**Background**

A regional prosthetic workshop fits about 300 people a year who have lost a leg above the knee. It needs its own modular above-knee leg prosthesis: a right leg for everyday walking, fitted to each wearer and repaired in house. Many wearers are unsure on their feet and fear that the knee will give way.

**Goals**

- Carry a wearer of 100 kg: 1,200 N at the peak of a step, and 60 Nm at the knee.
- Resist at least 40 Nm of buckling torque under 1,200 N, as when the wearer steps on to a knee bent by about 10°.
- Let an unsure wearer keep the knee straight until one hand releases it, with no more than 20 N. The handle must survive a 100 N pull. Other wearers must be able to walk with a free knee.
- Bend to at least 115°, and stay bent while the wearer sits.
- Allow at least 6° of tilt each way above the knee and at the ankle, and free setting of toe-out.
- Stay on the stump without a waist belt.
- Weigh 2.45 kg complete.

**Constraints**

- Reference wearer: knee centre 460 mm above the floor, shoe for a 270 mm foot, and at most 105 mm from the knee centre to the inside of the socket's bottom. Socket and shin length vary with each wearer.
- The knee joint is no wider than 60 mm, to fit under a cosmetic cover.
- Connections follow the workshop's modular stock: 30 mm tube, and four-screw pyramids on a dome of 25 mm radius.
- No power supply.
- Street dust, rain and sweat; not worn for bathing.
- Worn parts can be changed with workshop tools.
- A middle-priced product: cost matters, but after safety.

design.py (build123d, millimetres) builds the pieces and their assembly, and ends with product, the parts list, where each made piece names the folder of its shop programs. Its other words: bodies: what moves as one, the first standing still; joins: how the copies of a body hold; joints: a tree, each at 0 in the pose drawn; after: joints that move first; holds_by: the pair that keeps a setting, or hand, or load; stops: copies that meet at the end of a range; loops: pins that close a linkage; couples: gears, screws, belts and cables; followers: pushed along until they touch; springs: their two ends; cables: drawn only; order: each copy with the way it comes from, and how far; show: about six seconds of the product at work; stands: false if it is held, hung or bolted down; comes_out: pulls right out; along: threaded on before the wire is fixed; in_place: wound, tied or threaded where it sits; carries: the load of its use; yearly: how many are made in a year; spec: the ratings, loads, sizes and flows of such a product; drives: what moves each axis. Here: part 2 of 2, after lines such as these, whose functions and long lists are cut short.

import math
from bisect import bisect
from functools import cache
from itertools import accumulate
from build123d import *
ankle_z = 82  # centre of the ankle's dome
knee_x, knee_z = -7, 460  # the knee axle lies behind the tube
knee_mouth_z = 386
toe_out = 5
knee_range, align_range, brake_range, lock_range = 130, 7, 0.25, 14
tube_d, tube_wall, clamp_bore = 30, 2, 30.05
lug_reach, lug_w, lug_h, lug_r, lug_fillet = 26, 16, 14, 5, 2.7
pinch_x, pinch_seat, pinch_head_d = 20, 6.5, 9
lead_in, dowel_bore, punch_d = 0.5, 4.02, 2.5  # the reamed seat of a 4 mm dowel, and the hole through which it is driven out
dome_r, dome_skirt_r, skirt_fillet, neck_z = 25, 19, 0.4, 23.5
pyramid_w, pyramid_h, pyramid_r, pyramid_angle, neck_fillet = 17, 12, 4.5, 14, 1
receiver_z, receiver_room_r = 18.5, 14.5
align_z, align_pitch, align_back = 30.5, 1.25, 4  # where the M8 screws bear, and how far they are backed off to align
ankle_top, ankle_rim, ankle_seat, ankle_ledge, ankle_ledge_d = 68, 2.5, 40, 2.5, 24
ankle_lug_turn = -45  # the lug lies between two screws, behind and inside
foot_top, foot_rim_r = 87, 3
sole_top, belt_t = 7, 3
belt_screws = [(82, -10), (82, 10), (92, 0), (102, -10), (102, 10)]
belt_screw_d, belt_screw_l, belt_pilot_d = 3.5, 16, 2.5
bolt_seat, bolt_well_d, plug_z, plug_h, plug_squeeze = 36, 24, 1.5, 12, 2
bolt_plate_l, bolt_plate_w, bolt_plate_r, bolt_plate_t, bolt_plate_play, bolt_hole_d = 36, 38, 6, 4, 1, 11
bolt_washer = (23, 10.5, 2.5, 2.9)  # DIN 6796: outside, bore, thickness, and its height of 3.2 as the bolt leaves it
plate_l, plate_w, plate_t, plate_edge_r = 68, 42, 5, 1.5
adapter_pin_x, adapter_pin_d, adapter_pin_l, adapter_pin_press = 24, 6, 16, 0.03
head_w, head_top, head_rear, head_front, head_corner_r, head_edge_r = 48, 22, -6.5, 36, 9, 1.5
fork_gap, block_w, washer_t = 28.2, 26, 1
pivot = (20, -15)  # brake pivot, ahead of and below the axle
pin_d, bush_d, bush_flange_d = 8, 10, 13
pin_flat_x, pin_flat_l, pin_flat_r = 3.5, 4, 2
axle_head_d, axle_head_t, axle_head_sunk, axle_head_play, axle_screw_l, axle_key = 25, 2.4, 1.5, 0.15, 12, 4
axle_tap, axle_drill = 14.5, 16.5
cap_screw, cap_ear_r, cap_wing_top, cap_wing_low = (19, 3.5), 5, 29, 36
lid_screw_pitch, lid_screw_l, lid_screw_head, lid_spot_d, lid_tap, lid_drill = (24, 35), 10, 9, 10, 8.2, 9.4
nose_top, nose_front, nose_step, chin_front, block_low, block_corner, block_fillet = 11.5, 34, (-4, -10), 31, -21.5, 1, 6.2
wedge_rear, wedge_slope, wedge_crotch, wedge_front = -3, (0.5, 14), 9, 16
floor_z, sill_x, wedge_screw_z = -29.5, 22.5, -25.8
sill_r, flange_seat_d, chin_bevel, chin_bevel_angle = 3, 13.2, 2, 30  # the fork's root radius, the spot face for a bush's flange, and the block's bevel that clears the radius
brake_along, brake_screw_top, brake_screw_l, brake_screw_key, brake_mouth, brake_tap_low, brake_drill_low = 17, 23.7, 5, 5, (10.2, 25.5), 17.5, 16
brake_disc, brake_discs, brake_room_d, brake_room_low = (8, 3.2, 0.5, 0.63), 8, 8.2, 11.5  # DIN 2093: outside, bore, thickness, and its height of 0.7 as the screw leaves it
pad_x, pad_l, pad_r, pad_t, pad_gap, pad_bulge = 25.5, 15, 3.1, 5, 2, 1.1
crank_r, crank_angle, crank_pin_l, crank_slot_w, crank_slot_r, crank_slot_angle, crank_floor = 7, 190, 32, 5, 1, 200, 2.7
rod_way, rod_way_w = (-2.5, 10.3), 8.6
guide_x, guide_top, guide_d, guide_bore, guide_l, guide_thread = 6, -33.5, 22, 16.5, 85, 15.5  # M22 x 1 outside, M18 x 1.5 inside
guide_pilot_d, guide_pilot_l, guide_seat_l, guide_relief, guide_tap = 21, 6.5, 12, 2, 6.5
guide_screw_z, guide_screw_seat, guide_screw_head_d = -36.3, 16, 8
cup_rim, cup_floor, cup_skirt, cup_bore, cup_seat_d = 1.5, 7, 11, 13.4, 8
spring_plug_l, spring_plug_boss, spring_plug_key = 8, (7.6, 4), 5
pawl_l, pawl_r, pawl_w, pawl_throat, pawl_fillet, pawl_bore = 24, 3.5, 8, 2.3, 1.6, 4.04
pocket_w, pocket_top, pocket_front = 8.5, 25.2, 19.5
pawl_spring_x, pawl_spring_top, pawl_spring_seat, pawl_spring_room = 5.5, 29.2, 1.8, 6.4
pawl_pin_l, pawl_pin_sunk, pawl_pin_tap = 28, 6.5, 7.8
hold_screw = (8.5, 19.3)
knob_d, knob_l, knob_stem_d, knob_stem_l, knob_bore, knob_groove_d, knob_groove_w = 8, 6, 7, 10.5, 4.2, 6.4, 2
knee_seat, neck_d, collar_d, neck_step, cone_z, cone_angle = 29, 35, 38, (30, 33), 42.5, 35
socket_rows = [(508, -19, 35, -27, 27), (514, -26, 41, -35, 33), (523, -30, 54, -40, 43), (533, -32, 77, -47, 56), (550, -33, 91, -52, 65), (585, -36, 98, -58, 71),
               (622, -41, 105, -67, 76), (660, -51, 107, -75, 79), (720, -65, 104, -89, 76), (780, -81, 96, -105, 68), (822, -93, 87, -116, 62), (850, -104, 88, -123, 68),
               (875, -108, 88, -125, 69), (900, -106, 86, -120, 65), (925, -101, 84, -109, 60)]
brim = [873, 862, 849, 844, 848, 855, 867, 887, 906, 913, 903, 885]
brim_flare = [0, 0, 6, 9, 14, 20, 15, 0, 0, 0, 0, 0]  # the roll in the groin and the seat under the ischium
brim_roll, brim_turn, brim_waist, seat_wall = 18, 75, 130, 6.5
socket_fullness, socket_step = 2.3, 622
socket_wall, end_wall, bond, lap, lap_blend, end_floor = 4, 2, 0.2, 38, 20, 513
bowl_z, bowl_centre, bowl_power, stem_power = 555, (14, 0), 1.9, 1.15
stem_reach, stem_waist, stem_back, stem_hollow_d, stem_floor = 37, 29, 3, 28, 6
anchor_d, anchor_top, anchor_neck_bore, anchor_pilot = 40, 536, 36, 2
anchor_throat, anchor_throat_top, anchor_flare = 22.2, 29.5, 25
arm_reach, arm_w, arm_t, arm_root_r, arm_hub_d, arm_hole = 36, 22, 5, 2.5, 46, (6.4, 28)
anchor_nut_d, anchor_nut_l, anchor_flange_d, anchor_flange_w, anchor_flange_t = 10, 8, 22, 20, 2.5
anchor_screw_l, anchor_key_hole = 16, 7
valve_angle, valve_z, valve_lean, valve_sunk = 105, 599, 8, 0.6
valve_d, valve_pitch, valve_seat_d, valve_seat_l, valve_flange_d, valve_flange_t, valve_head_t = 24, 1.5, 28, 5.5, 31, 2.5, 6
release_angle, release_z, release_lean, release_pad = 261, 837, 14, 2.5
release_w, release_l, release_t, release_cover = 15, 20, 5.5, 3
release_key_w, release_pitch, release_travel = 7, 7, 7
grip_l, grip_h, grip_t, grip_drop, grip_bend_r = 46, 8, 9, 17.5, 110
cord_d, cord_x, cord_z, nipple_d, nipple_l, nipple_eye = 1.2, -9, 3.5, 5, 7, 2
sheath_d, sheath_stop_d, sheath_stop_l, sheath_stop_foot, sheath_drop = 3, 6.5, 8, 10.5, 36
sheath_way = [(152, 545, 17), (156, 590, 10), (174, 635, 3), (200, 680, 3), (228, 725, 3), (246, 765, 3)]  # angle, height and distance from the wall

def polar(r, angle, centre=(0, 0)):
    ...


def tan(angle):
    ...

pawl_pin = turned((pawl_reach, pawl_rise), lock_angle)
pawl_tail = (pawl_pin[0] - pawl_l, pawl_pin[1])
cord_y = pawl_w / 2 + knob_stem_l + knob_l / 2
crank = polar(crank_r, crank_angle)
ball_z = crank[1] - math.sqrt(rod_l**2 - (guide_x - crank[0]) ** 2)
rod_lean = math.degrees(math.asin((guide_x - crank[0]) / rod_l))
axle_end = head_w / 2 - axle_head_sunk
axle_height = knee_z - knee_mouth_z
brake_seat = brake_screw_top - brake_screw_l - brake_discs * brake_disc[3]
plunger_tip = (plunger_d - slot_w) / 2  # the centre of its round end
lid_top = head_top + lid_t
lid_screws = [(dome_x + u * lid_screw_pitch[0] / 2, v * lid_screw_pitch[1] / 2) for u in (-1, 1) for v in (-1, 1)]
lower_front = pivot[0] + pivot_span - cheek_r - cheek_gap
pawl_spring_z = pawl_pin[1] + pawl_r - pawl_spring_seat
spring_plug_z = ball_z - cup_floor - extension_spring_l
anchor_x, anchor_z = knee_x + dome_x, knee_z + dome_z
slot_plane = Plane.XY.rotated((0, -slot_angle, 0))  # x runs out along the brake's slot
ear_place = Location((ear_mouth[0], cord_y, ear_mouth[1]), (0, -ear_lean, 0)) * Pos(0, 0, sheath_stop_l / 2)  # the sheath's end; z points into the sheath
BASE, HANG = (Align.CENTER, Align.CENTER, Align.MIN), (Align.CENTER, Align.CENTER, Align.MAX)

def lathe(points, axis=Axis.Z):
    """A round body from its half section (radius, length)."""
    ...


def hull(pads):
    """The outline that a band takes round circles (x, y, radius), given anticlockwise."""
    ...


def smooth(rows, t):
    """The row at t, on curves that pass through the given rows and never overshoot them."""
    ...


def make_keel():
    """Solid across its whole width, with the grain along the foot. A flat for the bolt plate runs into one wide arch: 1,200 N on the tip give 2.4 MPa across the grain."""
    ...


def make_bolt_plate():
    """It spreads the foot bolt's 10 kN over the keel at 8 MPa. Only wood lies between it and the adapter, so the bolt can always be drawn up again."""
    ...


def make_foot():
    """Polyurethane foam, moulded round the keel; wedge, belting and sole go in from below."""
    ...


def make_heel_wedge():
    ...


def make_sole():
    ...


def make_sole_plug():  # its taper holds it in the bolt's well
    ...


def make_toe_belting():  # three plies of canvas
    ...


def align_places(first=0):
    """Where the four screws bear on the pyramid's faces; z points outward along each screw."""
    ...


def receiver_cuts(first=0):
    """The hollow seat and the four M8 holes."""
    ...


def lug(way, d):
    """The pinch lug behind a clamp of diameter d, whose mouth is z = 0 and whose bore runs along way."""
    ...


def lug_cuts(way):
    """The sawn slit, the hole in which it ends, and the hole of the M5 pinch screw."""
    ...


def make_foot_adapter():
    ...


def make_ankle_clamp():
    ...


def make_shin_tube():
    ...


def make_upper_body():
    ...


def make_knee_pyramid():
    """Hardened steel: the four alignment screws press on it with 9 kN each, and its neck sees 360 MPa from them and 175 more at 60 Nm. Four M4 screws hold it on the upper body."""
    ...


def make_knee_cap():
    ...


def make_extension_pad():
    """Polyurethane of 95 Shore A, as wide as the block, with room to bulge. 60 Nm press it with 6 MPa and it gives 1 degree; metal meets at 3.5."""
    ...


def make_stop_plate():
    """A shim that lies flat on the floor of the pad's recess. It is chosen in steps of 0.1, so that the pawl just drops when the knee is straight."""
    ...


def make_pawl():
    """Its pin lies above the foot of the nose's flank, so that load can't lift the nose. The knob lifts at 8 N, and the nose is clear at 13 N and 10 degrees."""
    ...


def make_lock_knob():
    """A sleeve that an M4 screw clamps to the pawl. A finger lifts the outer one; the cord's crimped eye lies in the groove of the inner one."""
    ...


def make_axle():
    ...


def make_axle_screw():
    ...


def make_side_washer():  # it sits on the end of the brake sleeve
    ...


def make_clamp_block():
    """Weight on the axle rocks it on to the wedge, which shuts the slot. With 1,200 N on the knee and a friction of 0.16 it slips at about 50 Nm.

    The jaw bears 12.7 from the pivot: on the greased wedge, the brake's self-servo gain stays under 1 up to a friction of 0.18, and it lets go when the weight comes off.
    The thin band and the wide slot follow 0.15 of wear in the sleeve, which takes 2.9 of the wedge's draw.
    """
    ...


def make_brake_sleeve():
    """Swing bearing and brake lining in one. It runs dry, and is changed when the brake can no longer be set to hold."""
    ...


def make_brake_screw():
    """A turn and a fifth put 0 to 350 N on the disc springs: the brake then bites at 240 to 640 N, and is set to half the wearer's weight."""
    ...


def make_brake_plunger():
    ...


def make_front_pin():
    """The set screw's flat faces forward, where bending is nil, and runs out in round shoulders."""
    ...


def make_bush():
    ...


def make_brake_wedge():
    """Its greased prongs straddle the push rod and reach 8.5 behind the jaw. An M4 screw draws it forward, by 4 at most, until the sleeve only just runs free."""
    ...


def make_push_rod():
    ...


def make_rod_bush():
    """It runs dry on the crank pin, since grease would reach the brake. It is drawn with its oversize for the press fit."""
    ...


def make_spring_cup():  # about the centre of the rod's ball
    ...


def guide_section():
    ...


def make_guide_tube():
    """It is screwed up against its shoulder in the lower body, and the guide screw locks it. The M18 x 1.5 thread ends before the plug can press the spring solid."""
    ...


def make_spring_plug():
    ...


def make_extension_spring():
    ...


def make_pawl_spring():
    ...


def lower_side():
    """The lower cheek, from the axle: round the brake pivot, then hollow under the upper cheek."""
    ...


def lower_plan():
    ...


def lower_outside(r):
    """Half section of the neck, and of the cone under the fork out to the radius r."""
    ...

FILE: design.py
@cache
def make_lower_body():
    bore, axle = clamp_bore / 2, Pos(knee_x, 0, axle_height)
    with BuildPart() as part:
        add(lathe([(0, 0), (neck_d / 2, 0), *lower_outside(head_w), (head_w, axle_height), (0, axle_height)]))
        extrude(lower_plan(), amount=axle_height, mode=Mode.INTERSECT)
        with BuildSketch(Plane.XZ.shift_origin(axle.position)):
            add(lower_side())
            with Locations(pivot):
                Circle(bush_d / 2, mode=Mode.SUBTRACT)
        extrude(amount=head_w, both=True, mode=Mode.INTERSECT)
        add(lug(1, neck_d))
        add(lug_cuts(1), mode=Mode.SUBTRACT)
        add(lathe([(0, 0), (bore + lead_in, 0), (bore, lead_in), (bore, knee_seat), (0, knee_seat)]), mode=Mode.SUBTRACT)
        # The fork, with a sill under the block's nose and a floor for the wedge
        with BuildSketch(Plane.YZ):
            with Locations((0, axle_height + block_low)):
                RectangleRounded(fork_gap, head_w, sill_r, align=(Align.CENTER, Align.MIN))
        extrude(amount=head_w, both=True, mode=Mode.SUBTRACT)
        with Locations(axle * Location((pivot[0], 0, pivot[1]), (90, 0, 0))):
            Cylinder(flange_seat_d / 2, fork_gap, mode=Mode.SUBTRACT)
        with BuildSketch(Plane.XY.offset(axle_height + floor_z)):
            with Locations((knee_x + sill_x, 0)):
                RectangleRounded(head_w, fork_gap, 5, align=(Align.MAX, Align.CENTER))
        extrude(amount=-floor_z, mode=Mode.SUBTRACT)
        with BuildSketch():
            with Locations((knee_x + sum(rod_way) / 2, 0)):
                SlotOverall(rod_way[1] - rod_way[0], rod_way_w)
        extrude(amount=axle_height, mode=Mode.SUBTRACT)
        with Locations((knee_x + guide_x, 0, 0)):
            Cylinder(guide_pilot_d / 2, axle_height + guide_top, align=BASE, mode=Mode.SUBTRACT)
            Cylinder(guide_d / 2, knee_seat + guide_tap, align=BASE, mode=Mode.SUBTRACT)
        with Locations(axle * Location((wedge_front, 0, wedge_screw_z), (0, 90, 0))):
            Cylinder(2.25, collar_d / 2, align=BASE, mode=Mode.SUBTRACT)
        with Locations(axle * Location((guide_x, 0, guide_screw_z), (90, 0, 0))):
            Cylinder(2, head_w / 2, align=BASE, mode=Mode.SUBTRACT)
        with Locations(axle * Location((guide_x, -guide_screw_seat, guide_screw_z), (90, 0, 0))):
            Cylinder(guide_screw_head_d / 2, head_w / 2, align=BASE, mode=Mode.SUBTRACT)
    return part.part


# ---------------------------------------------------------------- Socket

def wall_point(angle, z, inset=0.0, shrink=1.0):
    """A point of the socket's wall, inset from its outside and drawn in toward the middle by shrink."""
    x0, x1, y0, y1 = smooth(socket_rows, z)
    c, s = polar(1, angle)
    k = shrink * (abs(c) ** socket_fullness + abs(s) ** socket_fullness) ** (-1 / socket_fullness)
    return Vector((x0 + x1) / 2 + ((x1 - x0) / 2 - inset) * c * k, (y0 + y1) / 2 + ((y1 - y0) / 2 - inset) * s * k, z)


def ring(point):
    """A closed curve through point(angle); its seam lies toward the other leg."""
    return Wire([Edge.make_spline([point(120 + 15 * k) for k in range(24)], periodic=True, parameters=list(range(25)))])


def level(z, inset=0.0, shrink=1.0):
    return ring(lambda angle: wall_point(angle, z, inset, shrink))


def round_brim(values, angle):
    return smooth([(30 * k, values[k % 12]) for k in range(-2, 15)], angle % 360)[0]


def eased(t):
    t = min(max(t, 0), 1)
    return t * t * (3 - 2 * t)


def brim_sizes(angle):
    """The height at which the brim starts to roll outward, how far it rolls, and half its wall."""
    flare = round_brim(brim_flare, angle)
    half = (socket_wall + (seat_wall - socket_wall) * flare / max(brim_flare)) / 2
    return round_brim(brim, angle) - half - brim_roll, flare, half


def thigh_point(angle, t, inside):
    """A point of the outside (0) or the inside (1), from the step (t = 0) up to the waist under the brim (1)."""
    top, flare, half = brim_sizes(angle)
    z = socket_step + (top - socket_step) * t
    waist, lapped = eased(1 - (top - z) / brim_waist), 1 - eased((z - socket_step) / lap_blend)
    return wall_point(angle, z, flare * waist + inside * (socket_wall + (2 * half - socket_wall) * waist + (end_wall + bond) * lapped))


def brim_point(angle, t, edge):
    """A point of the brim, from the waist (t = 0) to its round edge (1); edge runs from 0 on the outside to 180 on the inside."""
    top, flare, half = brim_sizes(angle)
    (c, s), (c1, s1) = polar(1, brim_turn * t), polar(1, brim_turn)
    out, up = flare / (1 - c1), brim_roll / s1
    inset, z = polar(half, 180 + math.degrees(math.atan2(out * s, up * c)) - edge, (half + out * (c - c1), top + up * s))
    return wall_point(angle, z, inset)


def stem_point(angle, t):
    """Below the lap (t = 0) the socket runs in to a three-lobed face (1), on which the anchor is bolted. The face is set back to give the rear nuts a full wall."""
    z = socket_step - lap - (socket_step - lap - anchor_top) * t
    wall = wall_point(angle, z, end_wall + bond)
    face = Vector(*polar((stem_reach + stem_waist + (stem_reach - stem_waist) * polar(1, 3 * angle)[0]) / 2, angle, (anchor_x - stem_back, 0)), z)
    return wall + (face - wall) * t**stem_power


def bowl_point(angle, t):
    """The room for the stump's end, from the step (t = 0) down to its middle (1)."""
    z = socket_step - polar(socket_step - bowl_z, 90 * t)[1]
    wall, middle = wall_point(angle, max(z, socket_step - lap), end_wall + bond + socket_wall), Vector(*bowl_centre, z)
    low = max(socket_step - lap + socket_wall * 3 - z, 0) / (socket_step - lap + socket_wall * 3 - bowl_z)
    return middle + (Vector(wall.X, wall.Y, z) - middle) * (1 - low**2) ** (1 / bowl_power)


def wall_plane(angle, z, lean, proud):
    """A plane that stands proud of the socket's outside and leans outward; its y points up along the wall."""
    way = (wall_point(angle + 1, z) - wall_point(angle - 1, z)).normalized()
    out = Vector(way.Y, -way.X, -tan(lean)).normalized()
    return Plane(wall_point(angle, z) + out * proud, x_dir=way, z_dir=out)


release_plane = wall_plane(release_angle, release_z, release_lean, release_pad)
valve_plane = wall_plane(valve_angle, valve_z, valve_lean, -valve_sunk)
sheath_high = release_plane.location * Location((cord_x, -sheath_drop, cord_z), (90, 0, 0))  # its z points into the sheath
release_screws = [(0, -release_pitch / 2), (0, release_pitch / 2)]


def sheath_stop():
    """A cup for the end of the cord's sheath, on a foot that reaches the wall along -Y."""
    with BuildPart() as part:
        with BuildSketch():
            Circle(sheath_stop_d / 2)
            Rectangle(sheath_stop_d, sheath_stop_foot, align=(Align.CENTER, Align.MAX))
        extrude(amount=sheath_stop_l / 2, both=True)
        Cylinder(sheath_d / 2 + 0.2, sheath_stop_l, align=BASE, mode=Mode.SUBTRACT)
        Hole(cord_d / 2 + 0.4)
    return part.part


def valve_hole():
    with BuildPart() as part:
        with Locations(valve_plane):
            Cylinder(valve_seat_d / 2 + 0.15, 2 * valve_seat_l, align=HANG)
            Cylinder(valve_flange_d / 2 + 0.3, valve_flange_t, align=BASE)
    return part.part


def nut_slot():
    """The way on which a nut slides in from outside, and room for its screw's tip."""
    with BuildPart() as part:
        for d, low, height in ((anchor_nut_d, 0, anchor_nut_l), (anchor_flange_d, anchor_nut_l, anchor_flange_t + 2 * bond)):
            with BuildSketch(Plane.XY.offset(low)):
                with Locations((arm_reach / 2, 0)):
                    SlotCenterToCenter(arm_reach, d + 2 * bond)
            extrude(amount=height)
        Box(4 * arm_reach, anchor_flange_w + 2 * bond, anchor_flange_d, align=BASE, mode=Mode.INTERSECT)
        Cylinder(arm_hole[0] / 2, anchor_screw_l - arm_t + 1, align=BASE)
    return part.part


anchor_nuts = [Pos(anchor_x, 0, anchor_top) * Rot(0, 0, 120 * k) * Pos(arm_hole[1], 0, 0) for k in range(3)]


@cache
def make_socket():
    """A suction socket, shaped to each wearer, in one piece from the brim to the anchor."""
    def rings(point, count, last=1.0):
        return [ring(lambda angle: point(angle, last * k / count)) for k in range(count + 1)]

    outside, inside = (rings(lambda a, t: thigh_point(a, t, way), 22) for way in (0, 1))
    under, over = (rings(lambda a, t: brim_point(a, t, edge), 6) for edge in (0, 180))
    edge = rings(lambda a, t: brim_point(a, 1, 180 * t), 6)
    spigot = [level(socket_step - lap * k / 4, end_wall + bond) for k in range(5)]
    stem, bowl = rings(stem_point, 10), rings(bowl_point, 18, 0.93)
    faces = [face for wires in (outside, under, edge, over, inside, spigot, stem, bowl) for face in Shell.make_loft(wires).faces()]
    with BuildPart() as part:
        add(Solid(Shell([*faces, Face(outside[0], [spigot[0]]), Face(stem[-1]), Face(bowl[-1])])).fix())
        with BuildSketch(release_plane):  # a flat pad for the lock release
            with Locations((0, -release_travel / 2)):
                SlotOverall(release_l + release_travel, release_w, rotation=90)
        extrude(amount=-release_pad - socket_wall / 2)
        with BuildSketch(release_plane):
            with Locations(*release_screws):
                Circle(2)
        extrude(amount=-5, mode=Mode.SUBTRACT)
        add(sheath_high * sheath_stop())
        # The valve's hole, the anchor's hollow pilot, and a T-slot for each of its three nuts
        add(valve_hole(), mode=Mode.SUBTRACT)
        with Locations((anchor_x, 0, anchor_top)):
            Cone(anchor_neck_bore / 2 - 0.8, anchor_neck_bore / 2 - 0.3, anchor_pilot, align=HANG)
        with Locations((anchor_x, 0, bowl_z - stem_floor)):
            Cylinder(stem_hollow_d / 2, bowl_z - anchor_top, align=HANG, mode=Mode.SUBTRACT)
        with Locations(*anchor_nuts):
            add(nut_slot(), mode=Mode.SUBTRACT)
    return part.part


def end_room(inset, top):
    """The inside of the socket end; where the wall runs out flat it is thickened upward."""
    heights = [end_floor + (top - end_floor) * (k / 19) ** 1.6 for k in range(20)]
    lifts = [smooth([(0, end_wall), (end_floor + 25, end_wall), (end_floor + 55, 0), (1000, 0)], z)[0] for z in heights]
    return Solid.make_loft([ring(lambda angle: wall_point(angle, z - lift, inset) + (0, 0, lift)) for z, lift in zip(heights, lifts)])


def anchor_arms():
    with BuildSketch() as sketch:
        Circle(arm_hub_d / 2)
        with PolarLocations(arm_reach / 2, 3):
            SlotOverall(arm_reach, arm_w)
        fillet([v for v in sketch.vertices() if abs(math.hypot(v.X, v.Y) - arm_hub_d / 2) < 0.01 and abs(v.Y) > 1], 3)
    return sketch.sketch


@cache
def make_socket_end():
    """The outer skin below the step, bonded to the socket and round the anchor's neck."""
    low = socket_rows[0][0]
    with BuildPart() as part:
        add(Solid.make_loft([level(low + (socket_step - low) * (k / 19) ** 1.6) for k in range(20)]))
        add(end_room(end_wall, socket_step + 1), mode=Mode.SUBTRACT)
        with Locations((anchor_x, 0, low)):
            Hole(anchor_d / 2 + bond, anchor_top - low)
        with Locations(*anchor_nuts):  # a key reaches each of the anchor's screws
            Cylinder(anchor_key_hole / 2, anchor_top - low, align=HANG, mode=Mode.SUBTRACT)
        add(valve_hole(), mode=Mode.SUBTRACT)
    return part.part


def anchor_casting():
    """About the dome's centre: the ring, its neck and three arms, before the seat and the threads are cut."""
    r, top, room = anchor_d / 2, anchor_top - anchor_z, neck_z + pyramid_h
    with BuildPart() as part:
        with BuildSketch(Plane.XY.offset(top)):
            add(anchor_arms())
            with PolarLocations(arm_hole[1], 3):
                Circle(arm_hole[0] / 2, mode=Mode.SUBTRACT)
        extrude(amount=-arm_t)
        add(lathe([(0, receiver_z), (r - 1, receiver_z), (r, receiver_z + 1), (r, top - arm_t), (0, top - arm_t)]))
        fillet([e for e in part.edges().filter_by(GeomType.CIRCLE) if abs(e.radius - r) < 0.01 and e.arc_center.Z > room], arm_root_r)
        for far, taper in ((0, 0), (room, -anchor_flare)):  # a square throat leaves the screws their full thread
            with BuildSketch(Plane.XY.offset(anchor_throat_top)):
                RectangleRounded(anchor_throat, anchor_throat, (anchor_throat - pyramid_w) / 2 + pyramid_r)
            extrude(amount=far - anchor_throat_top, taper=taper, mode=Mode.SUBTRACT)
        with Locations((0, 0, room)):
            Cylinder(anchor_neck_bore / 2, top, align=BASE, mode=Mode.SUBTRACT)
        fillet([e for e in part.edges().filter_by(GeomType.CIRCLE) if abs(e.radius - anchor_neck_bore / 2) < 0.01 and e.arc_center.Z < top - arm_t], 1)
    return part.part


def make_anchor():
    with BuildPart() as part:
        add(anchor_casting())
        add(receiver_cuts(), mode=Mode.SUBTRACT)
    return part.part


def anchor_nut_section():
    r, flange, top = anchor_nut_d / 2, anchor_flange_d / 2, anchor_nut_l + anchor_flange_t
    return [(r, 0), (r, anchor_nut_l), (flange, anchor_nut_l), (flange, top)]


def make_anchor_nut():
    """Its M6 barrel stands on the anchor's arm, so the screw's preload passes through steel only. The flange is bedded in epoxy and lays the load of a step on the nylon at 7 MPa."""
    with BuildPart() as part:
        add(lathe([(0, 0), *anchor_nut_section(), (0, anchor_nut_l + anchor_flange_t)]))
        Box(2 * anchor_flange_d, anchor_flange_w, anchor_flange_d, align=BASE, mode=Mode.INTERSECT)
        Hole(3)
    return part.part


def make_release_base():
    """A key for the grip to slide on, under a cover."""
    with BuildPart() as part:
        with BuildSketch(Plane.XY.offset(release_t)):
            SlotOverall(release_l, release_w, rotation=90)
        extrude(amount=release_cover)
        fillet(part.edges().group_by(Axis.Z)[-1], 1.5)
        with BuildSketch():
            SlotCenterToCenter(release_pitch, release_key_w, rotation=90)
        extrude(amount=release_t)
        with Locations(*[(x, y, release_t + release_cover) for x, y in release_screws]):
            CounterBoreHole(1.7, 3.1, release_cover - 0.8)
    return part.part


def make_release_grip():
    """An inverted T: two fingers lift its bar, which follows the wall."""
    play = 0.25
    with BuildPart() as part:
        with BuildSketch(Plane.XZ.offset(grip_drop)):
            with BuildLine():
                sag = grip_bend_r - math.sqrt(grip_bend_r**2 - (grip_l - grip_t) ** 2 / 4)
                path = ThreePointArc(((grip_t - grip_l) / 2, grip_t / 2 + play - sag), (0, grip_t / 2 + play), ((grip_l - grip_t) / 2, grip_t / 2 + play - sag))
            SlotArc(path, grip_t)
        extrude(amount=grip_h)
        fillet(part.edges().filter_by(Axis.Y, reverse=True), 2)
        with BuildSketch(Plane.XY.offset(play)):
            add(hull([(0, (release_l - release_w) / 2, release_w / 2), (0, release_w / 2 - grip_drop - grip_h + 2, release_w / 2)]))
            with Locations((0, -release_travel / 2)):
                SlotCenterToCenter(release_pitch + release_travel - 2 * play, release_key_w + 2 * play, rotation=90, mode=Mode.SUBTRACT)
        extrude(amount=release_t - 2 * play)
        with Locations(Location((cord_x, -grip_drop - grip_h, cord_z), (90, 0, 0))):  # the cord runs right through the bar, and is drawn to length by its tail
            Cylinder(cord_d / 2 + 0.4, grip_h, align=HANG, mode=Mode.SUBTRACT)
        with Locations((cord_x, -grip_drop - grip_h / 2, cord_z - nipple_eye)):  # the seat of the nipple in which the cord is clamped
            Cylinder(nipple_d / 2 + 0.1, grip_t, align=BASE, mode=Mode.SUBTRACT)
    return part.part


# ---------------------------------------------------------------- Standard parts

def screw(head, d, length, key, top, depth):
    """A screw from its head's half section, with a hexagon socket."""
    tip = min(0.12 * d, 0.6)
    with BuildPart() as part:
        add(lathe([(0, -length), (d / 2 - tip, -length), (d / 2, tip - length), *head, (0, top)]))
        with BuildSketch(Plane.XY.offset(top)):
            RegularPolygon(key / 2, 6, major_radius=False)
        extrude(amount=-depth, mode=Mode.SUBTRACT)
    return part.part


@cache
def set_screw(d, length):  # ISO 4026
    return screw([(d / 2, 0)], d, length, d / 2, 0, 0.39 * length)


@cache
def cap_head_screw(d, length, head_d, key):  # ISO 4762
    return screw([(d / 2, 0), (head_d / 2, 0), (head_d / 2, 0.9 * d), (0.45 * head_d, d)], d, length, key, d, 0.55 * d)


def button_screw(d, length, key):  # ISO 7380
    return screw([(d / 2, 0), (0.95 * d, 0), (0.95 * d, 0.08 * d), (0.85 * d, 0.24 * d), (0.4 * d, 0.55 * d)], d, length, key, 0.55 * d, 0.33 * d)


def countersunk_screw(d, length, head_d, key):  # ISO 10642
    return screw([(d / 2, (d - head_d) / 2), (head_d / 2, 0)], d, length, key, 0, 0.44 * d)


def make_belt_screw():
    r = belt_screw_d / 2
    return lathe([(0, -belt_screw_l), (0.15, -belt_screw_l), (r, 4.2 - belt_screw_l), (r, -r), (2 * r, 0), (0, 0)])


def make_release_insert():  # M3 heat-set insert
    return lathe([(1.5, 0), (2, 0), (2, -4), (1.5, -4)])


def make_cord_nipple():
    """About its cross hole, through which the cord is drawn to length. The M3 screw can reach that hole's floor."""
    with BuildPart() as part:
        with Locations((0, 0, -nipple_eye)):
            Cylinder(nipple_d / 2, nipple_l, align=BASE)
        Cylinder(cord_d / 2 + 0.15, nipple_d, rotation=(90, 0, 0), mode=Mode.SUBTRACT)
        with Locations((0, 0, -cord_d / 2 - 0.2)):
            Cylinder(1.5, nipple_l, align=BASE, mode=Mode.SUBTRACT)
    return part.part


def disc_springs(sizes, count=1):
    """Conical washers that face each other in turn; the top one bears with its outer edge."""
    outer, inner, t, height = sizes[0] / 2, sizes[1] / 2, *sizes[2:]
    land = 0.2
    with BuildPart() as part:
        for k in range(count):
            low, high = (0, height - t) if (count - k) % 2 else (height - t, 0)
            lower = [(r, k * height + z) for r, z in ((inner, low), (inner + land, low), (outer - land, high), (outer, high))]
            add(lathe([*lower, *[(r, z + t) for r, z in lower[::-1]]]))
    return part.part


def make_valve_seat():
    r, flange = valve_seat_d / 2, valve_flange_d / 2
    return lathe([(valve_d / 2, -valve_seat_l), (r - lead_in, -valve_seat_l), (r, lead_in - valve_seat_l), (r, 0), (flange, 0), (flange, valve_flange_t), (valve_d / 2, valve_flange_t)])


def make_valve():
    """Screwed out, it leaves the hole through which the stump is drawn in. Screwed home it lets air out only; its button lets air in to take the leg off."""
    r, top = valve_flange_d / 2, valve_flange_t + valve_head_t
    with BuildPart() as part:
        add(lathe([(0, -valve_seat_l), (valve_d / 2 - 1, -valve_seat_l), (valve_d / 2, 1 - valve_seat_l), (valve_d / 2, valve_flange_t), (r, valve_flange_t), (r, top - 1), (r - 1, top),
                   (r / 2, top), (r / 2, top - 2), (r / 3, top - 2), (r / 3, top), (0, top)]))
        with Locations((0, 0, valve_flange_t + 1)):
            with PolarLocations(r + 1.5, 12):
                Cylinder(2.5, valve_head_t, align=BASE, mode=Mode.SUBTRACT)
    return part.part


def dowel(d, length):  # ISO 2338 and ISO 8734
    r, c = d / 2, d / 10
    return lathe([(0, 0), (r - c, 0), (r, c), (r, length - c), (r - c, length), (0, length)])


# ---------------------------------------------------------------- Assembly

foot, knee = Rot(0, 0, -toe_out), Pos(knee_x, 0, knee_z)
ankle, anchor, release = foot * Pos(0, 0, ankle_z), Pos(anchor_x, 0, anchor_z), release_plane.location
ankle_clamp = ankle * Rot(0, 0, ankle_lug_turn)
OUT, IN, DOWN, AHEAD = (90, 0, 0), (-90, 0, 0), (180, 0, 0), (0, 90, 0)  # turns that point a piece's z to -Y, +Y, -Z and +X
ankle_screws = [ankle * place * Pos(0, 0, 16) for place in align_places()]
socket_screws = [anchor * place * Pos(0, 0, 12) for place in align_places()]
pinch_screws = [ankle_clamp * Location((-pinch_x, -pinch_seat, ankle_top - lug_h / 2), OUT), Location((-pinch_x, -pinch_seat, knee_mouth_z + lug_h / 2), OUT)]
brake_axis = knee * slot_plane.location * Pos(brake_along, 0, 0)
valve, sheath_low, cord_end = valve_plane.location, knee * ear_place, release * Pos(cord_x, -grip_drop - grip_h / 2, cord_z)
bolt_head = bolt_seat - bolt_plate_t - bolt_washer[3]
rod = knee * Location((crank[0], 0, crank[1]), (0, -rod_lean, 0))


def at_knee(point, y=0.0, turn=(0, 0, 0)):
    return knee * Location((point[0], y, point[1]), turn)


if __name__ == "__main__":
    pinch_screw, cap_screw_m4, belt_screw, release_screw = cap_head_screw(5, 14, 8.5, 4), button_screw(4, 8, 2.5), make_belt_screw(), button_screw(3, 10, 2)
    axle_screw, side_washer, bush, release_insert, anchor_nut = make_axle_screw(), make_side_washer(), make_bush(), make_release_insert(), make_anchor_nut()
    lid_screw, lock_knob, knob_screw = countersunk_screw(4, lid_screw_l, lid_screw_head, 2.5), make_lock_knob(), cap_head_screw(4, 20, 7, 3)
    assembly = Compound(children=[
        foot * make_keel(),  # Keel-1
        foot * make_foot(),  # Foot-1
        foot * Pos(0, 0, sole_top) * make_toe_belting(),  # Toe belting-1
        *[foot * Location((x, y, sole_top), DOWN) * belt_screw for x, y in belt_screws],  # Belt screw
        foot * make_heel_wedge(),  # Heel wedge-1
        foot * make_sole(),  # Sole-1
        foot * Pos(0, 0, plug_z) * make_sole_plug(),  # Sole plug-1
        ankle * make_foot_adapter(),  # Foot adapter-1
        foot * Pos(adapter_pin_x, 0, foot_top + plate_t - adapter_pin_l) * dowel(adapter_pin_d, adapter_pin_l),  # Adapter pin-1
        foot * Pos(0, 0, bolt_seat - bolt_plate_t) * make_bolt_plate(),  # Bolt plate-1
        foot * Pos(0, 0, bolt_head) * disc_springs(bolt_washer),  # Bolt washer-1
        foot * Location((0, 0, bolt_head), DOWN) * cap_head_screw(10, 65, 16, 8),  # Foot bolt-1
        ankle_clamp * make_ankle_clamp(),  # Ankle clamp-1
        *[place * set_screw(8, 16) for place in ankle_screws],  # Ankle screw
        *[place * pinch_screw for place in pinch_screws],  # Pinch screw
        Pos(0, 0, ankle_z + ankle_seat) * make_shin_tube(),  # Shin tube-1
        Pos(0, 0, knee_mouth_z) * make_lower_body(),  # Lower body-1
        *[at_knee(pivot, way * fork_gap / 2, turn) * bush for way, turn in ((-1, OUT), (1, IN))],  # Bush
        at_knee((0, floor_z)) * make_brake_wedge(),  # Brake wedge-1
        at_knee((lower_front, wedge_screw_z), 0, AHEAD) * button_screw(4, 20, 2.5),  # Wedge screw-1
        at_knee((guide_x, guide_top)) * make_guide_tube(),  # Guide tube-1
        at_knee((guide_x, guide_screw_z), -guide_section()[1][0] - 6, OUT) * button_screw(4, 6, 2.5),  # Guide screw-1
        at_knee((guide_x, ball_z)) * make_spring_cup(),  # Spring cup-1
        at_knee((guide_x, spring_plug_z)) * make_extension_spring(),  # Extension spring-1
        at_knee((guide_x, spring_plug_z)) * make_spring_plug(),  # Spring plug-1
        knee * make_clamp_block(),  # Clamp block-1
        knee * make_brake_sleeve(),  # Brake sleeve-1
        brake_axis * Pos(0, 0, plunger_tip) * make_brake_plunger(),  # Brake plunger-1
        brake_axis * Pos(0, 0, brake_seat) * disc_springs(brake_disc, brake_discs),  # Brake spring-1
        brake_axis * Pos(0, 0, brake_screw_top) * make_brake_screw(),  # Brake screw-1
        at_knee(pivot, 0, OUT) * make_front_pin(),  # Front pin-1
        at_knee((pivot[0] + pin_flat_x + 6, pivot[1]), 0, AHEAD) * set_screw(4, 6),  # Pin screw-1
        knee * make_upper_body(),  # Upper body-1
        knee * make_knee_pyramid(),  # Knee pyramid-1
        *[at_knee((x, lid_top), y) * lid_screw for x, y in lid_screws],  # Pyramid screw
        at_knee((0, nose_top)) * make_extension_pad(),  # Extension pad-1
        at_knee((0, nose_top + pad_t)) * make_stop_plate(),  # Stop plate-1
        knee * make_axle(),  # Axle-1
        *[at_knee((0, 0), way * axle_end, turn) * axle_screw for way, turn in ((-1, OUT), (1, IN))],  # Axle screw
        *[at_knee((0, 0), way * block_w / 2, turn) * side_washer for way, turn in ((-1, OUT), (1, IN))],  # Side washer
        rod * make_push_rod(),  # Push rod-1
        rod * Rot(*OUT) * make_rod_bush(),  # Rod bush-1
        at_knee(crank, -axle_end, IN) * dowel(4, crank_pin_l),  # Crank pin-1
        at_knee(pawl_pin) * make_pawl(),  # Pawl-1

        at_knee(pawl_pin, head_w / 2 - pawl_pin_sunk, OUT) * dowel(4, pawl_pin_l),  # Pawl pin-1
        at_knee(pawl_pin, head_w / 2 - pawl_pin_sunk + 6, IN) * set_screw(5, 6),  # Pawl pin screw-1
        at_knee((pawl_spring_x, pawl_spring_z)) * make_pawl_spring(),  # Pawl spring-1
        *[at_knee(pawl_tail, way * pawl_w / 2, turn) * lock_knob for way, turn in ((-1, OUT), (1, IN))],  # Lock knob
        *[at_knee(pawl_tail, way * (cord_y + knob_l / 2), turn) * knob_screw for way, turn in ((-1, OUT), (1, IN))],  # Knob screw
        at_knee(hold_screw, -pocket_w / 2 - 10.5, OUT) * set_screw(3, 10),  # Hold screw-1
        knee * make_knee_cap(),  # Knee cap-1
        *[at_knee(cap_screw, way * head_w / 2, turn) * cap_screw_m4 for way, turn in ((-1, OUT), (1, IN))],  # Cap screw
        anchor * make_anchor(),  # Anchor-1
        *[place * set_screw(8, 12) for place in socket_screws],  # Socket screw
        Location() * make_socket_end(),  # Socket end-1
        Location() * make_socket(),  # Socket-1
        *[place * anchor_nut for place in anchor_nuts],  # Anchor nut
        *[place * Location((0, 0, -arm_t), DOWN) * cap_head_screw(6, anchor_screw_l, 10, 5) for place in anchor_nuts],  # Anchor screw
        valve * make_valve_seat(),  # Valve seat-1
        valve * make_valve(),  # Valve-1
        *[release * Pos(*at) * release_insert for at in release_screws],  # Release insert
        release * make_release_base(),  # Release base-1
        release * make_release_grip(),  # Release grip-1
        *[release * Pos(x, y, release_t + 0.8) * release_screw for x, y in release_screws],  # Release screw
        cord_end * make_cord_nipple(),  # Cord nipple-1
        cord_end * Pos(0, 0, cord_d / 4 + 5) * set_screw(3, 5),  # Cord screw-1
    ])


def spot(place, *point):
    return list((place * Pos(*point)).position)


def way_of(place, *way):
    return list((place * Pos(*way)).position - place.position)


def copies(name, count):
    return [f"{name}-{k + 1}" for k in range(count)]


def made(name, material, finish, **more):
    return name, {"folder": name.lower().replace(" ", "_"), "material": material, "finish": finish, **more}


def bought(name, standard, finish="blackened steel", **more):
    return name, {"bought": standard, "finish": finish, **more}


def thread(d, pitch, place, length, male=False):
    """A thread that runs along the place's z."""
    return {"male": male, "d": d, "pitch": pitch, "from": spot(place, 0, 0, 0), "to": spot(place, 0, 0, length)}


def put(names, way=None, travel=None):
    step = {"put": [names] if isinstance(names, str) else names}
    return {**step, "from": list(way), "travel": travel} if way else step


def pose(seconds, **moves):
    """A step of walking or sitting down, with the lock released."""
    return {"move": {"knee": 0, "brake": 0, "release": release_travel, **FITTED, **moves}, "seconds": seconds}


def fitting(seconds, loose, tilt):
    """A step of the fitter's work: the eight screws are backed off, and both pyramids and the toe-out are set."""
    screws = {f"{name} screw {k + 1}": loose * 360 * align_back / align_pitch for name in ("ankle", "socket") for k in range(4)}
    return pose(seconds, release=0, **screws, **{"ankle alignment.tilt": tilt, "socket alignment.tilt": -tilt, "toe-out": 2 * tilt})


def alignment(name, on, moves, ring_body, centre, screws, pyramid_copy):
    """A pyramid joint: it tilts once its four screws are backed off, and they hold it. Its turn is no setting, only the play of the slack screws."""
    turns, label = 360 * align_back / align_pitch, name.capitalize()
    ball = {"name": f"{name} alignment", "type": "ball", "on": on, "moves": moves, "at": spot(centre, 0, 0, 0), "axis": [0, 0, 1],
            "range": {"tilt": [-align_range, align_range], "lean": [-align_range, align_range], "turn": [-3, 3]},
            "after": {f"{name} screw {k + 1}": turns for k in range(4)}, "holds_by": [f"{label} screw-1", pyramid_copy]}
    return [ball, *({"name": f"{name} screw {k + 1}", "type": "screw", "on": ring_body, "moves": f"{name} screw {k + 1}", "at": spot(place, 0, 0, 0), "axis": way_of(place, 0, 0, 1),
                     "pitch": align_pitch, "range": [0, 360 * 18 / align_pitch], "comes_out": True} for k, place in enumerate(screws))]


FLESH, CREAM, PALE, BLACK, ALLOY = "#c0a790 gloss paint", "#ddd6c6 plastic", "#dedcd8 plastic", "#16171f anodised aluminium", "aluminium 7075-T6"
VALVE = "suction socket valve M24 x 1.5, one-way with release button, with its seal and seat ring"
FITTED = {"ankle alignment.tilt": 0, "ankle alignment.lean": 0, "ankle alignment.turn": 0, "toe-out": 0}
UP, BELOW, OUTSIDE, INSIDE, FRONT = (0, 0, 1), (0, 0, -1), (0, -1, 0), (0, 1, 0), (1, 0, 0)
knob = at_knee(pawl_tail, cord_y)
cord_way = (sheath_low.position - knob.position).normalized()
sheath_points = [sheath_low.position, *(wall_point(angle, z, -off) for angle, z, off in sheath_way), sheath_high.position]
sheath = [["knee head", spot(sheath_low, 0, 0, 0), way_of(sheath_low, 0, 0, 1)],
          *(["thigh", list(point), list((after - before).normalized())] for before, point, after in zip(sheath_points, sheath_points[1:], sheath_points[2:])),
          ["thigh", spot(sheath_high, 0, 0, 0), way_of(sheath_high, 0, 0, -1)]]

product = {
    "name": "Modular above-knee prosthesis",
    "yearly": 300,
    "pieces": dict([
        made("Socket", "PA12", FLESH), made("Socket end", "PA12", FLESH),
        made("Anchor", "stainless steel 420", "#777872 stainless steel"),
        made("Anchor nut", "stainless steel 303", "stainless steel", threads=[thread(6, 1, Pos(0, 0, 0), anchor_nut_l + anchor_flange_t)]),
        made("Release base", "PA12", PALE), made("Release grip", "PA12", PALE),
        made("Upper body", ALLOY, BLACK), made("Knee cap", "PA12", "#1b1b1d plastic"),
        made("Knee pyramid", "stainless steel 420", "blackened steel"),
        made("Lower body", ALLOY, BLACK, threads=[thread(guide_d, 1, Pos(knee_x + guide_x, 0, knee_seat), guide_tap)]), made("Ankle clamp", ALLOY, BLACK),
        made("Clamp block", "alloy steel 42CrMo4", "blackened steel", threads=[thread(10, 1, slot_plane.location * Pos(brake_along, 0, brake_tap_low), brake_mouth[1] - brake_tap_low)]),
        made("Brake screw", "stainless steel 303", "stainless steel", threads=[thread(10, 1, Pos(0, 0, -brake_screw_l), brake_screw_l, True)]),
        made("Brake plunger", "alloy steel 42CrMo4", "blackened steel"),
        made("Axle", "stainless steel 420", "stainless steel", threads=[thread(8, 1.25, Location((0, -axle_end, 0), IN), axle_tap), thread(8, 1.25, Location((0, axle_end - 0.2, 0), OUT), axle_tap)]),
        made("Axle screw", "alloy steel 42CrMo4", "blackened steel", threads=[thread(8, 1.25, Pos(0, 0, -axle_screw_l), axle_screw_l - 2.5, True)]),
        made("Side washer", "acetal (POM)", "black plastic"), made("Bush", "phosphor bronze", "bronze"),
        made("Brake sleeve", "phosphor bronze", "bronze"),  # a self-lubricating bronze with graphite, friction 0.15 to 0.18
        made("Front pin", "stainless steel 420", "stainless steel"), made("Brake wedge", "alloy steel 42CrMo4", "blackened steel"),
        made("Extension pad", "TPU", "black rubber"),
        made("Stop plate", "stainless steel 304", "stainless steel"),
        made("Push rod", "alloy steel 42CrMo4", "blackened steel"), made("Spring cup", "acetal (POM)", "white plastic"), made("Extension spring", "spring steel", "steel"),
        made("Guide tube", "aluminium 6061-T6", "aluminium",
             threads=[thread(18, 1.5, Pos(0, 0, -guide_l), guide_thread), thread(guide_d, 1, Pos(0, 0, -guide_seat_l), guide_seat_l - guide_pilot_l, True)]),
        made("Spring plug", "brass C360", "brass", threads=[thread(18, 1.5, Pos(0, 0, -spring_plug_l), spring_plug_l, True)]),
        made("Pawl", "alloy steel 42CrMo4", "blackened steel", threads=[thread(4, 0.7, Location((-pawl_l, -pawl_w / 2, 0), IN), pawl_w)]),
        made("Lock knob", "stainless steel 303", "stainless steel"), made("Pawl spring", "spring steel", "steel"),
        made("Shin tube", ALLOY, "#808083 anodised aluminium"),
        made("Foot adapter", "stainless steel 420", "blackened steel"),
        made("Keel", "beech", "beech"), made("Bolt plate", "mild steel S235", "zinc steel"), made("Toe belting", "fabric", "#b9a57c fabric"),
        made("Foot", "foam", CREAM), made("Sole", "foam", CREAM), made("Heel wedge", "foam", "#e8dfae foam"), made("Sole plug", "foam", CREAM),
        # Every screw in metal is set with removable thread locker: M8 alignment screws at 15 Nm, pinch screws (12.9) at 9 Nm, the foot bolt at 20 Nm, anchor screws at 7 Nm, pyramid screws (10.9) at 3 Nm.
        # An alignment screw that runs deep into its ring at a large tilt is changed for the next length.
        bought("Ankle screw", "ISO4026 M8x16"), bought("Socket screw", "ISO4026 M8x12"), bought("Pinch screw", "ISO4762 M5x14"),
        bought("Foot bolt", "ISO4762 M10x65", "zinc steel"), bought("Belt screw", "WOOD 3.5x16", "stainless steel"), bought("Adapter pin", "ISO2338 6x16"),
        bought("Crank pin", "hardened dowel pin ISO 8734 4 x 32", "steel", material="bearing steel 100Cr6", grams=3.1),
        bought("Rod bush", "wrapped dry bush ISO 3547 4 x 5 x 4, bronze lined with PTFE", "bronze", material="phosphor bronze", grams=0.2),
        bought("Pawl pin", "hardened dowel pin ISO 8734 4 x 28", "steel", material="bearing steel 100Cr6", grams=2.7), bought("Pawl pin screw", "ISO4026 M5x6"),
        bought("Wedge screw", "ISO7380 M4x20"), bought("Guide screw", "ISO7380 M4x6"), bought("Pin screw", "ISO4026 M4x6"), bought("Pyramid screw", "ISO10642 M4x10"),
        bought("Brake spring", "disc springs DIN 2093 8 x 3.2 x 0.5, eight in series, 5.6 long when free", "steel", material="spring steel", grams=1.3),
        bought("Bolt washer", "conical spring washer DIN 6796 M10", "zinc steel", material="spring steel", grams=6.5),
        bought("Anchor screw", "ISO4762 M6x16", "stainless steel"),
        bought("Valve seat", VALVE, "#cdb59f plastic", material="PA6", grams=2, threads=[thread(valve_d, valve_pitch, Pos(0, 0, -valve_seat_l), valve_seat_l + valve_flange_t)]),
        bought("Valve", VALVE, "#cdb59f plastic", material="PA6", grams=10, threads=[thread(valve_d, valve_pitch, Pos(0, 0, -valve_seat_l), valve_seat_l + valve_flange_t, True)]),
        bought("Cord nipple", "screw nipple for wire rope, 5 x 7, M3", "brass", material="brass C360", grams=0.8, threads=[thread(3, 0.5, Pos(0, 0, -cord_d / 2 - 0.2), nipple_l - nipple_eye + cord_d / 2 + 0.2)]),
        bought("Hold screw", "ISO4026 M3x10"), bought("Knob screw", "ISO4762 M4x20", "stainless steel"), bought("Cap screw", "ISO7380 M4x8"),
        bought("Release screw", "ISO7380 M3x10", "stainless steel"), bought("Release insert", "INSERT M3x4", "brass"), bought("Cord screw", "ISO4026 M3x5", "stainless steel")]),
    "bodies": {
        "foot": ["Foot-1", "Keel-1", "Toe belting-1", *copies("Belt screw", 5), "Heel wedge-1", "Sole-1", "Sole plug-1", "Foot adapter-1", "Adapter pin-1", "Bolt plate-1", "Bolt washer-1", "Foot bolt-1"],
        "shin": ["Ankle clamp-1", "Pinch screw-1", "Shin tube-1"],
        "knee frame": ["Lower body-1", "Pinch screw-2", *copies("Bush", 2), "Brake wedge-1", "Wedge screw-1", "Guide tube-1", "Guide screw-1", "Extension spring-1", "Spring plug-1"],
        "block": ["Clamp block-1", "Brake sleeve-1", *copies("Side washer", 2), "Brake plunger-1", "Brake spring-1", "Brake screw-1", "Front pin-1", "Pin screw-1"],
        "knee head": ["Upper body-1", "Knee pyramid-1", *copies("Pyramid screw", 4), "Extension pad-1", "Stop plate-1", "Axle-1", *copies("Axle screw", 2), "Crank pin-1", "Pawl pin-1", "Pawl pin screw-1",
                      "Pawl spring-1", "Hold screw-1", "Knee cap-1", *copies("Cap screw", 2)],
        "rod": ["Push rod-1", "Rod bush-1"], "cup": ["Spring cup-1"], "pawl": ["Pawl-1", *copies("Lock knob", 2), *copies("Knob screw", 2)],
        "thigh": ["Anchor-1", *copies("Anchor screw", 3), *copies("Anchor nut", 3), "Socket end-1", "Socket-1", "Valve seat-1",
                  "Release base-1", *copies("Release screw", 2), *copies("Release insert", 2)],
        "grip": ["Release grip-1", "Cord nipple-1", "Cord screw-1"], "valve": ["Valve-1"],
        **{f"{name.lower()} {k + 1}": [f"{name}-{k + 1}"] for name in ("Ankle screw", "Socket screw") for k in range(4)}},
    "joins": [["Foot-1", "Keel-1", "overmould"], ["Heel wedge-1", "Keel-1", "glue"], ["Sole-1", "Foot-1", "glue"], ["Sole plug-1", "Heel wedge-1", "press"],
              ["Adapter pin-1", "Foot adapter-1", "press"], ["Shin tube-1", "Ankle clamp-1", "clamp"], ["Bush-1", "Lower body-1", "press"], ["Bush-2", "Lower body-1", "press"],
              ["Rod bush-1", "Push rod-1", "press"],
              ["Brake sleeve-1", "Clamp block-1", "glue"], ["Stop plate-1", "Upper body-1", "glue"], ["Stop plate-1", "Extension pad-1", "glue"], ["Bolt plate-1", "Keel-1", "glue"],
              ["Anchor-1", "Socket end-1", "glue"], ["Socket-1", "Socket end-1", "glue"], ["Valve seat-1", "Socket-1", "glue"], ["Cord nipple-1", "Release grip-1", "glue"],
              ["Anchor-1", "Socket-1", "glue"], *([name, "Socket-1", "glue"] for name in copies("Anchor nut", 3)),
              # The knurled inserts are melted in
              *([name, "Socket-1", "press"] for name in copies("Release insert", 2))],
    "joints": [
        # Heel and toes have no hinge: the wedge and the belting bend, 19 degrees down and 28 up, and are drawn unloaded
        *alignment("ankle", "foot", "shin", "shin", ankle, ankle_screws, "Foot adapter-1"),
        {"name": "toe-out", "type": "hinge", "on": "shin", "moves": "knee frame", "at": [0, 0, knee_mouth_z], "axis": UP, "holds_by": ["Lower body-1", "Shin tube-1"]},
        # The brake also acts on a bent knee, and its jaw then bends 0.1 to grip the axle
        {"name": "brake", "type": "hinge", "on": "knee frame", "moves": "block", "at": spot(at_knee(pivot)), "axis": OUTSIDE, "range": [0, brake_range], "after": {"knee": 0, **FITTED}, "holds_by": "load"},
        {"name": "knee", "type": "hinge", "on": "block", "moves": "knee head", "at": spot(knee), "axis": OUTSIDE, "range": [0, knee_range], "after": {"release": release_travel, "brake": 0, **FITTED},
         "holds_by": ["Pawl-1", "Clamp block-1"]},
        {"name": "rod", "type": "hinge", "on": "knee head", "moves": "rod", "at": spot(rod), "axis": OUTSIDE},
        {"name": "cup", "type": "slide", "on": "knee frame", "moves": "cup", "at": spot(at_knee((guide_x, ball_z))), "axis": BELOW, "range": [0, 8]},
        {"name": "lock", "type": "hinge", "on": "knee head", "moves": "pawl", "at": spot(at_knee(pawl_pin)), "axis": INSIDE, "range": [0, lock_range]},
        *alignment("socket", "knee head", "thigh", "thigh", anchor, socket_screws, "Knee pyramid-1"),
        {"name": "valve", "type": "screw", "on": "thigh", "moves": "valve", "at": spot(valve, 0, 0, 0), "axis": way_of(valve, 0, 0, 1), "pitch": valve_pitch,
         "range": [0, 360 * (valve_seat_l + valve_flange_t + 1) / valve_pitch], "comes_out": True},
        {"name": "release", "type": "slide", "on": "thigh", "moves": "grip", "at": spot(release), "axis": way_of(release, 0, 1, 0), "range": [0, release_travel], "holds_by": "hand"}],
    "stops": [{"joint": "knee", "at": 0, "between": ["Extension pad-1", "Clamp block-1"]}, {"joint": "knee", "at": knee_range, "between": ["Upper body-1", "Lower body-1"]},
              {"joint": "brake", "at": 0, "between": ["Clamp block-1", "Lower body-1"]}, {"joint": "brake", "at": brake_range, "between": ["Clamp block-1", "Brake wedge-1"]},
              {"joint": "lock", "at": 0, "between": ["Pawl-1", "Clamp block-1"]},
              *({"joint": "release", "at": end, "between": ["Release grip-1", "Release base-1"]} for end in (0, release_travel))],
    "loops": [{"between": ["cup", "rod"], "type": "slot", "along": UP, "at": spot(at_knee((guide_x, ball_z))), "axis": OUTSIDE}],
    "followers": [{"joint": "cup", "between": ["Spring cup-1", "Push rod-1"], "toward": -1}],
    # Of the grip's 7 mm, 2 take up the cord's slack, 3.8 lift the nose clear and the rest is spare
    # The cord only pulls. Let go on a bent knee, the pawl rides on the block and drops in at full extension, unless the hold screw clamps it clear
    "couples": [{"follows": "lock", "drive": "release", "ratio": lock_range / release_travel, "cable": True}],
    "springs": [  # the brake spring has both ends in the block, and holds its slot open
        {"copy": "Extension spring-1", "from": ["knee frame", spot(at_knee((guide_x, spring_plug_z)))], "to": ["cup", spot(at_knee((guide_x, ball_z - cup_floor)))]},
        {"copy": "Pawl spring-1", "from": ["pawl", spot(at_knee((pawl_spring_x, pawl_spring_z)))], "to": ["knee head", spot(at_knee((pawl_spring_x, pawl_spring_top)))]}],
    # There is no supply, board or sensor. The one line is the release cord: stainless wire rope from the inner knob's groove through the grip's nipple
    # Its lined sheath starts on the knee's head, hangs in a slack bow and is bonded to the socket only above the step, so aligning the socket doesn't move the pawl
    "cables": [{"d": cord_d, "finish": "stainless steel", "through": [
        ["pawl", spot(knob, *cord_way * (knob_groove_d / 2)), list(cord_way)], *sheath, ["grip", spot(cord_end, 0, grip_h, 0), way_of(release, 0, 1, 0)]]},
        {"d": sheath_d, "finish": "#c0a790 plastic", "through": sheath}],
    "order": [
        put("Keel-1"), {"put": ["Foot-1"], "in_place": "poured"}, put("Bolt plate-1", BELOW, 45), put("Toe belting-1", BELOW, 20), put(copies("Belt screw", 5), BELOW, 30),
        put("Heel wedge-1", BELOW, 80), put("Sole-1", BELOW, 20),
        {"group": "adapter", "steps": [put("Foot adapter-1"), put("Adapter pin-1", UP, 20)]}, put("@adapter", UP, 20),
        put("Bolt washer-1", BELOW, 40), put("Foot bolt-1", BELOW, 105), put("Sole plug-1", BELOW, 30),
        put("Ankle clamp-1", UP, 30), *(put(name, way_of(place, 0, 0, 1), 20) for name, place in zip(copies("Ankle screw", 4), ankle_screws)),
        put("Shin tube-1", UP, 35), put("Pinch screw-1", way_of(pinch_screws[0], 0, 0, 1), 25),
        {"group": "block", "steps": [
            put("Clamp block-1"), put("Brake sleeve-1", OUTSIDE, 30), put("Side washer-1", OUTSIDE, 5), put("Side washer-2", INSIDE, 5),
            *(put(name, way_of(brake_axis, 0, 0, 1), 40) for name in ("Brake plunger-1", "Brake spring-1", "Brake screw-1"))]},
        {"group": "push rod", "steps": [put("Push rod-1"), put("Rod bush-1", OUTSIDE, 8)]},
        {"group": "head", "steps": [
            put("Upper body-1"), put("Stop plate-1", BELOW, 40), put("Extension pad-1", BELOW, 40), put("Pawl-1", UP, 15), put("Pawl pin-1", INSIDE, 38), put("Pawl pin screw-1", INSIDE, 10),
            put("Lock knob-1", OUTSIDE, 25), put("Knob screw-1", OUTSIDE, 30), put("Lock knob-2", INSIDE, 25), put("Knob screw-2", INSIDE, 30), put("Hold screw-1", OUTSIDE, 25),
            put("@block", BELOW, 40), put("Axle-1", OUTSIDE, 50), put("Pawl spring-1", UP, 15), put("Knee pyramid-1", UP, 15), put(copies("Pyramid screw", 4), UP, 15),
            put("@push rod", way_of(rod, 0, 0, -1), 35), put("Crank pin-1", OUTSIDE, 40), put("Axle screw-1", OUTSIDE, 15), put("Axle screw-2", INSIDE, 15)]},
        {"group": "knee", "steps": [
            put("Lower body-1"), {"put": ["Bush-1"], "path": [[0, 12, 0], [0, 0, 20]]}, {"put": ["Bush-2"], "path": [[0, -12, 0], [0, 0, 20]]},
            put("Brake wedge-1", (-1, 0, 0), 35), put("Wedge screw-1", FRONT, 25), {"put": ["@head"], "path": [[-1.5, 0, 4], [0, 0, 42]]}, put("Front pin-1", OUTSIDE, 52), put("Pin screw-1", FRONT, 15),
            put("Guide tube-1", BELOW, 50), put("Guide screw-1", OUTSIDE, 18), put("Spring cup-1", BELOW, 90), put("Extension spring-1", BELOW, 80), put("Spring plug-1", BELOW, 22),
            put("Knee cap-1", FRONT, 30), put("Cap screw-1", OUTSIDE, 12), put("Cap screw-2", INSIDE, 12)]},
        put("@knee", UP, 70), put("Pinch screw-2", OUTSIDE, 25),
        {"group": "socket", "steps": [
            put("Socket-1"), *(put(name, way_of(place, 1, 0, 0), 45) for name, place in zip(copies("Anchor nut", 3), anchor_nuts)),
            put("Anchor-1", BELOW, 10), put(copies("Anchor screw", 3), BELOW, 65), put("Socket end-1", BELOW, 140),
            put(["Valve seat-1", "Valve-1"], way_of(valve, 0, 0, 1), 15), put(copies("Release insert", 2), way_of(release, 0, 0, 1), 10),
            put("Release grip-1", way_of(release, 0, 0, 1), 20), put("Cord nipple-1", way_of(release, 0, 0, 1), 10),
            put("Release base-1", way_of(release, 0, 0, 1), 15), put(copies("Release screw", 2), way_of(release, 0, 0, 1), 15), put("Cord screw-1", way_of(release, 0, 0, 1), 10)]},
        put("@socket", UP, 25), *(put(name, way_of(place, 0, 0, 1), 16) for name, place in zip(copies("Socket screw", 4), socket_screws))],
    "show": [fitting(0.3, 1, 0), fitting(0.5, 1, 5), fitting(0.5, 1, 0), fitting(0.3, 0, 0),
             pose(0.3), pose(0.6, knee=60), pose(0.5), pose(0.2, brake=brake_range), pose(0.2), pose(1.3, knee=120), pose(1.2), pose(0.3, release=0)],
    "drives": [],  # no axis has a motor: the wearer's stump swings the leg
    "carries": [{"on": ["Socket-1"], "newtons": 1200}],  # a wearer of 100 kg, at the peak of a step
    "stands": False,  # the wearer's stump holds it upright
    "spec": {"grams": 2450,
             "loads": [{"joint": "knee", "newton_metres": 60}, {"on": "Release grip-1", "newtons": 100, "way": way_of(release, 0, 1, 0)}]},
}
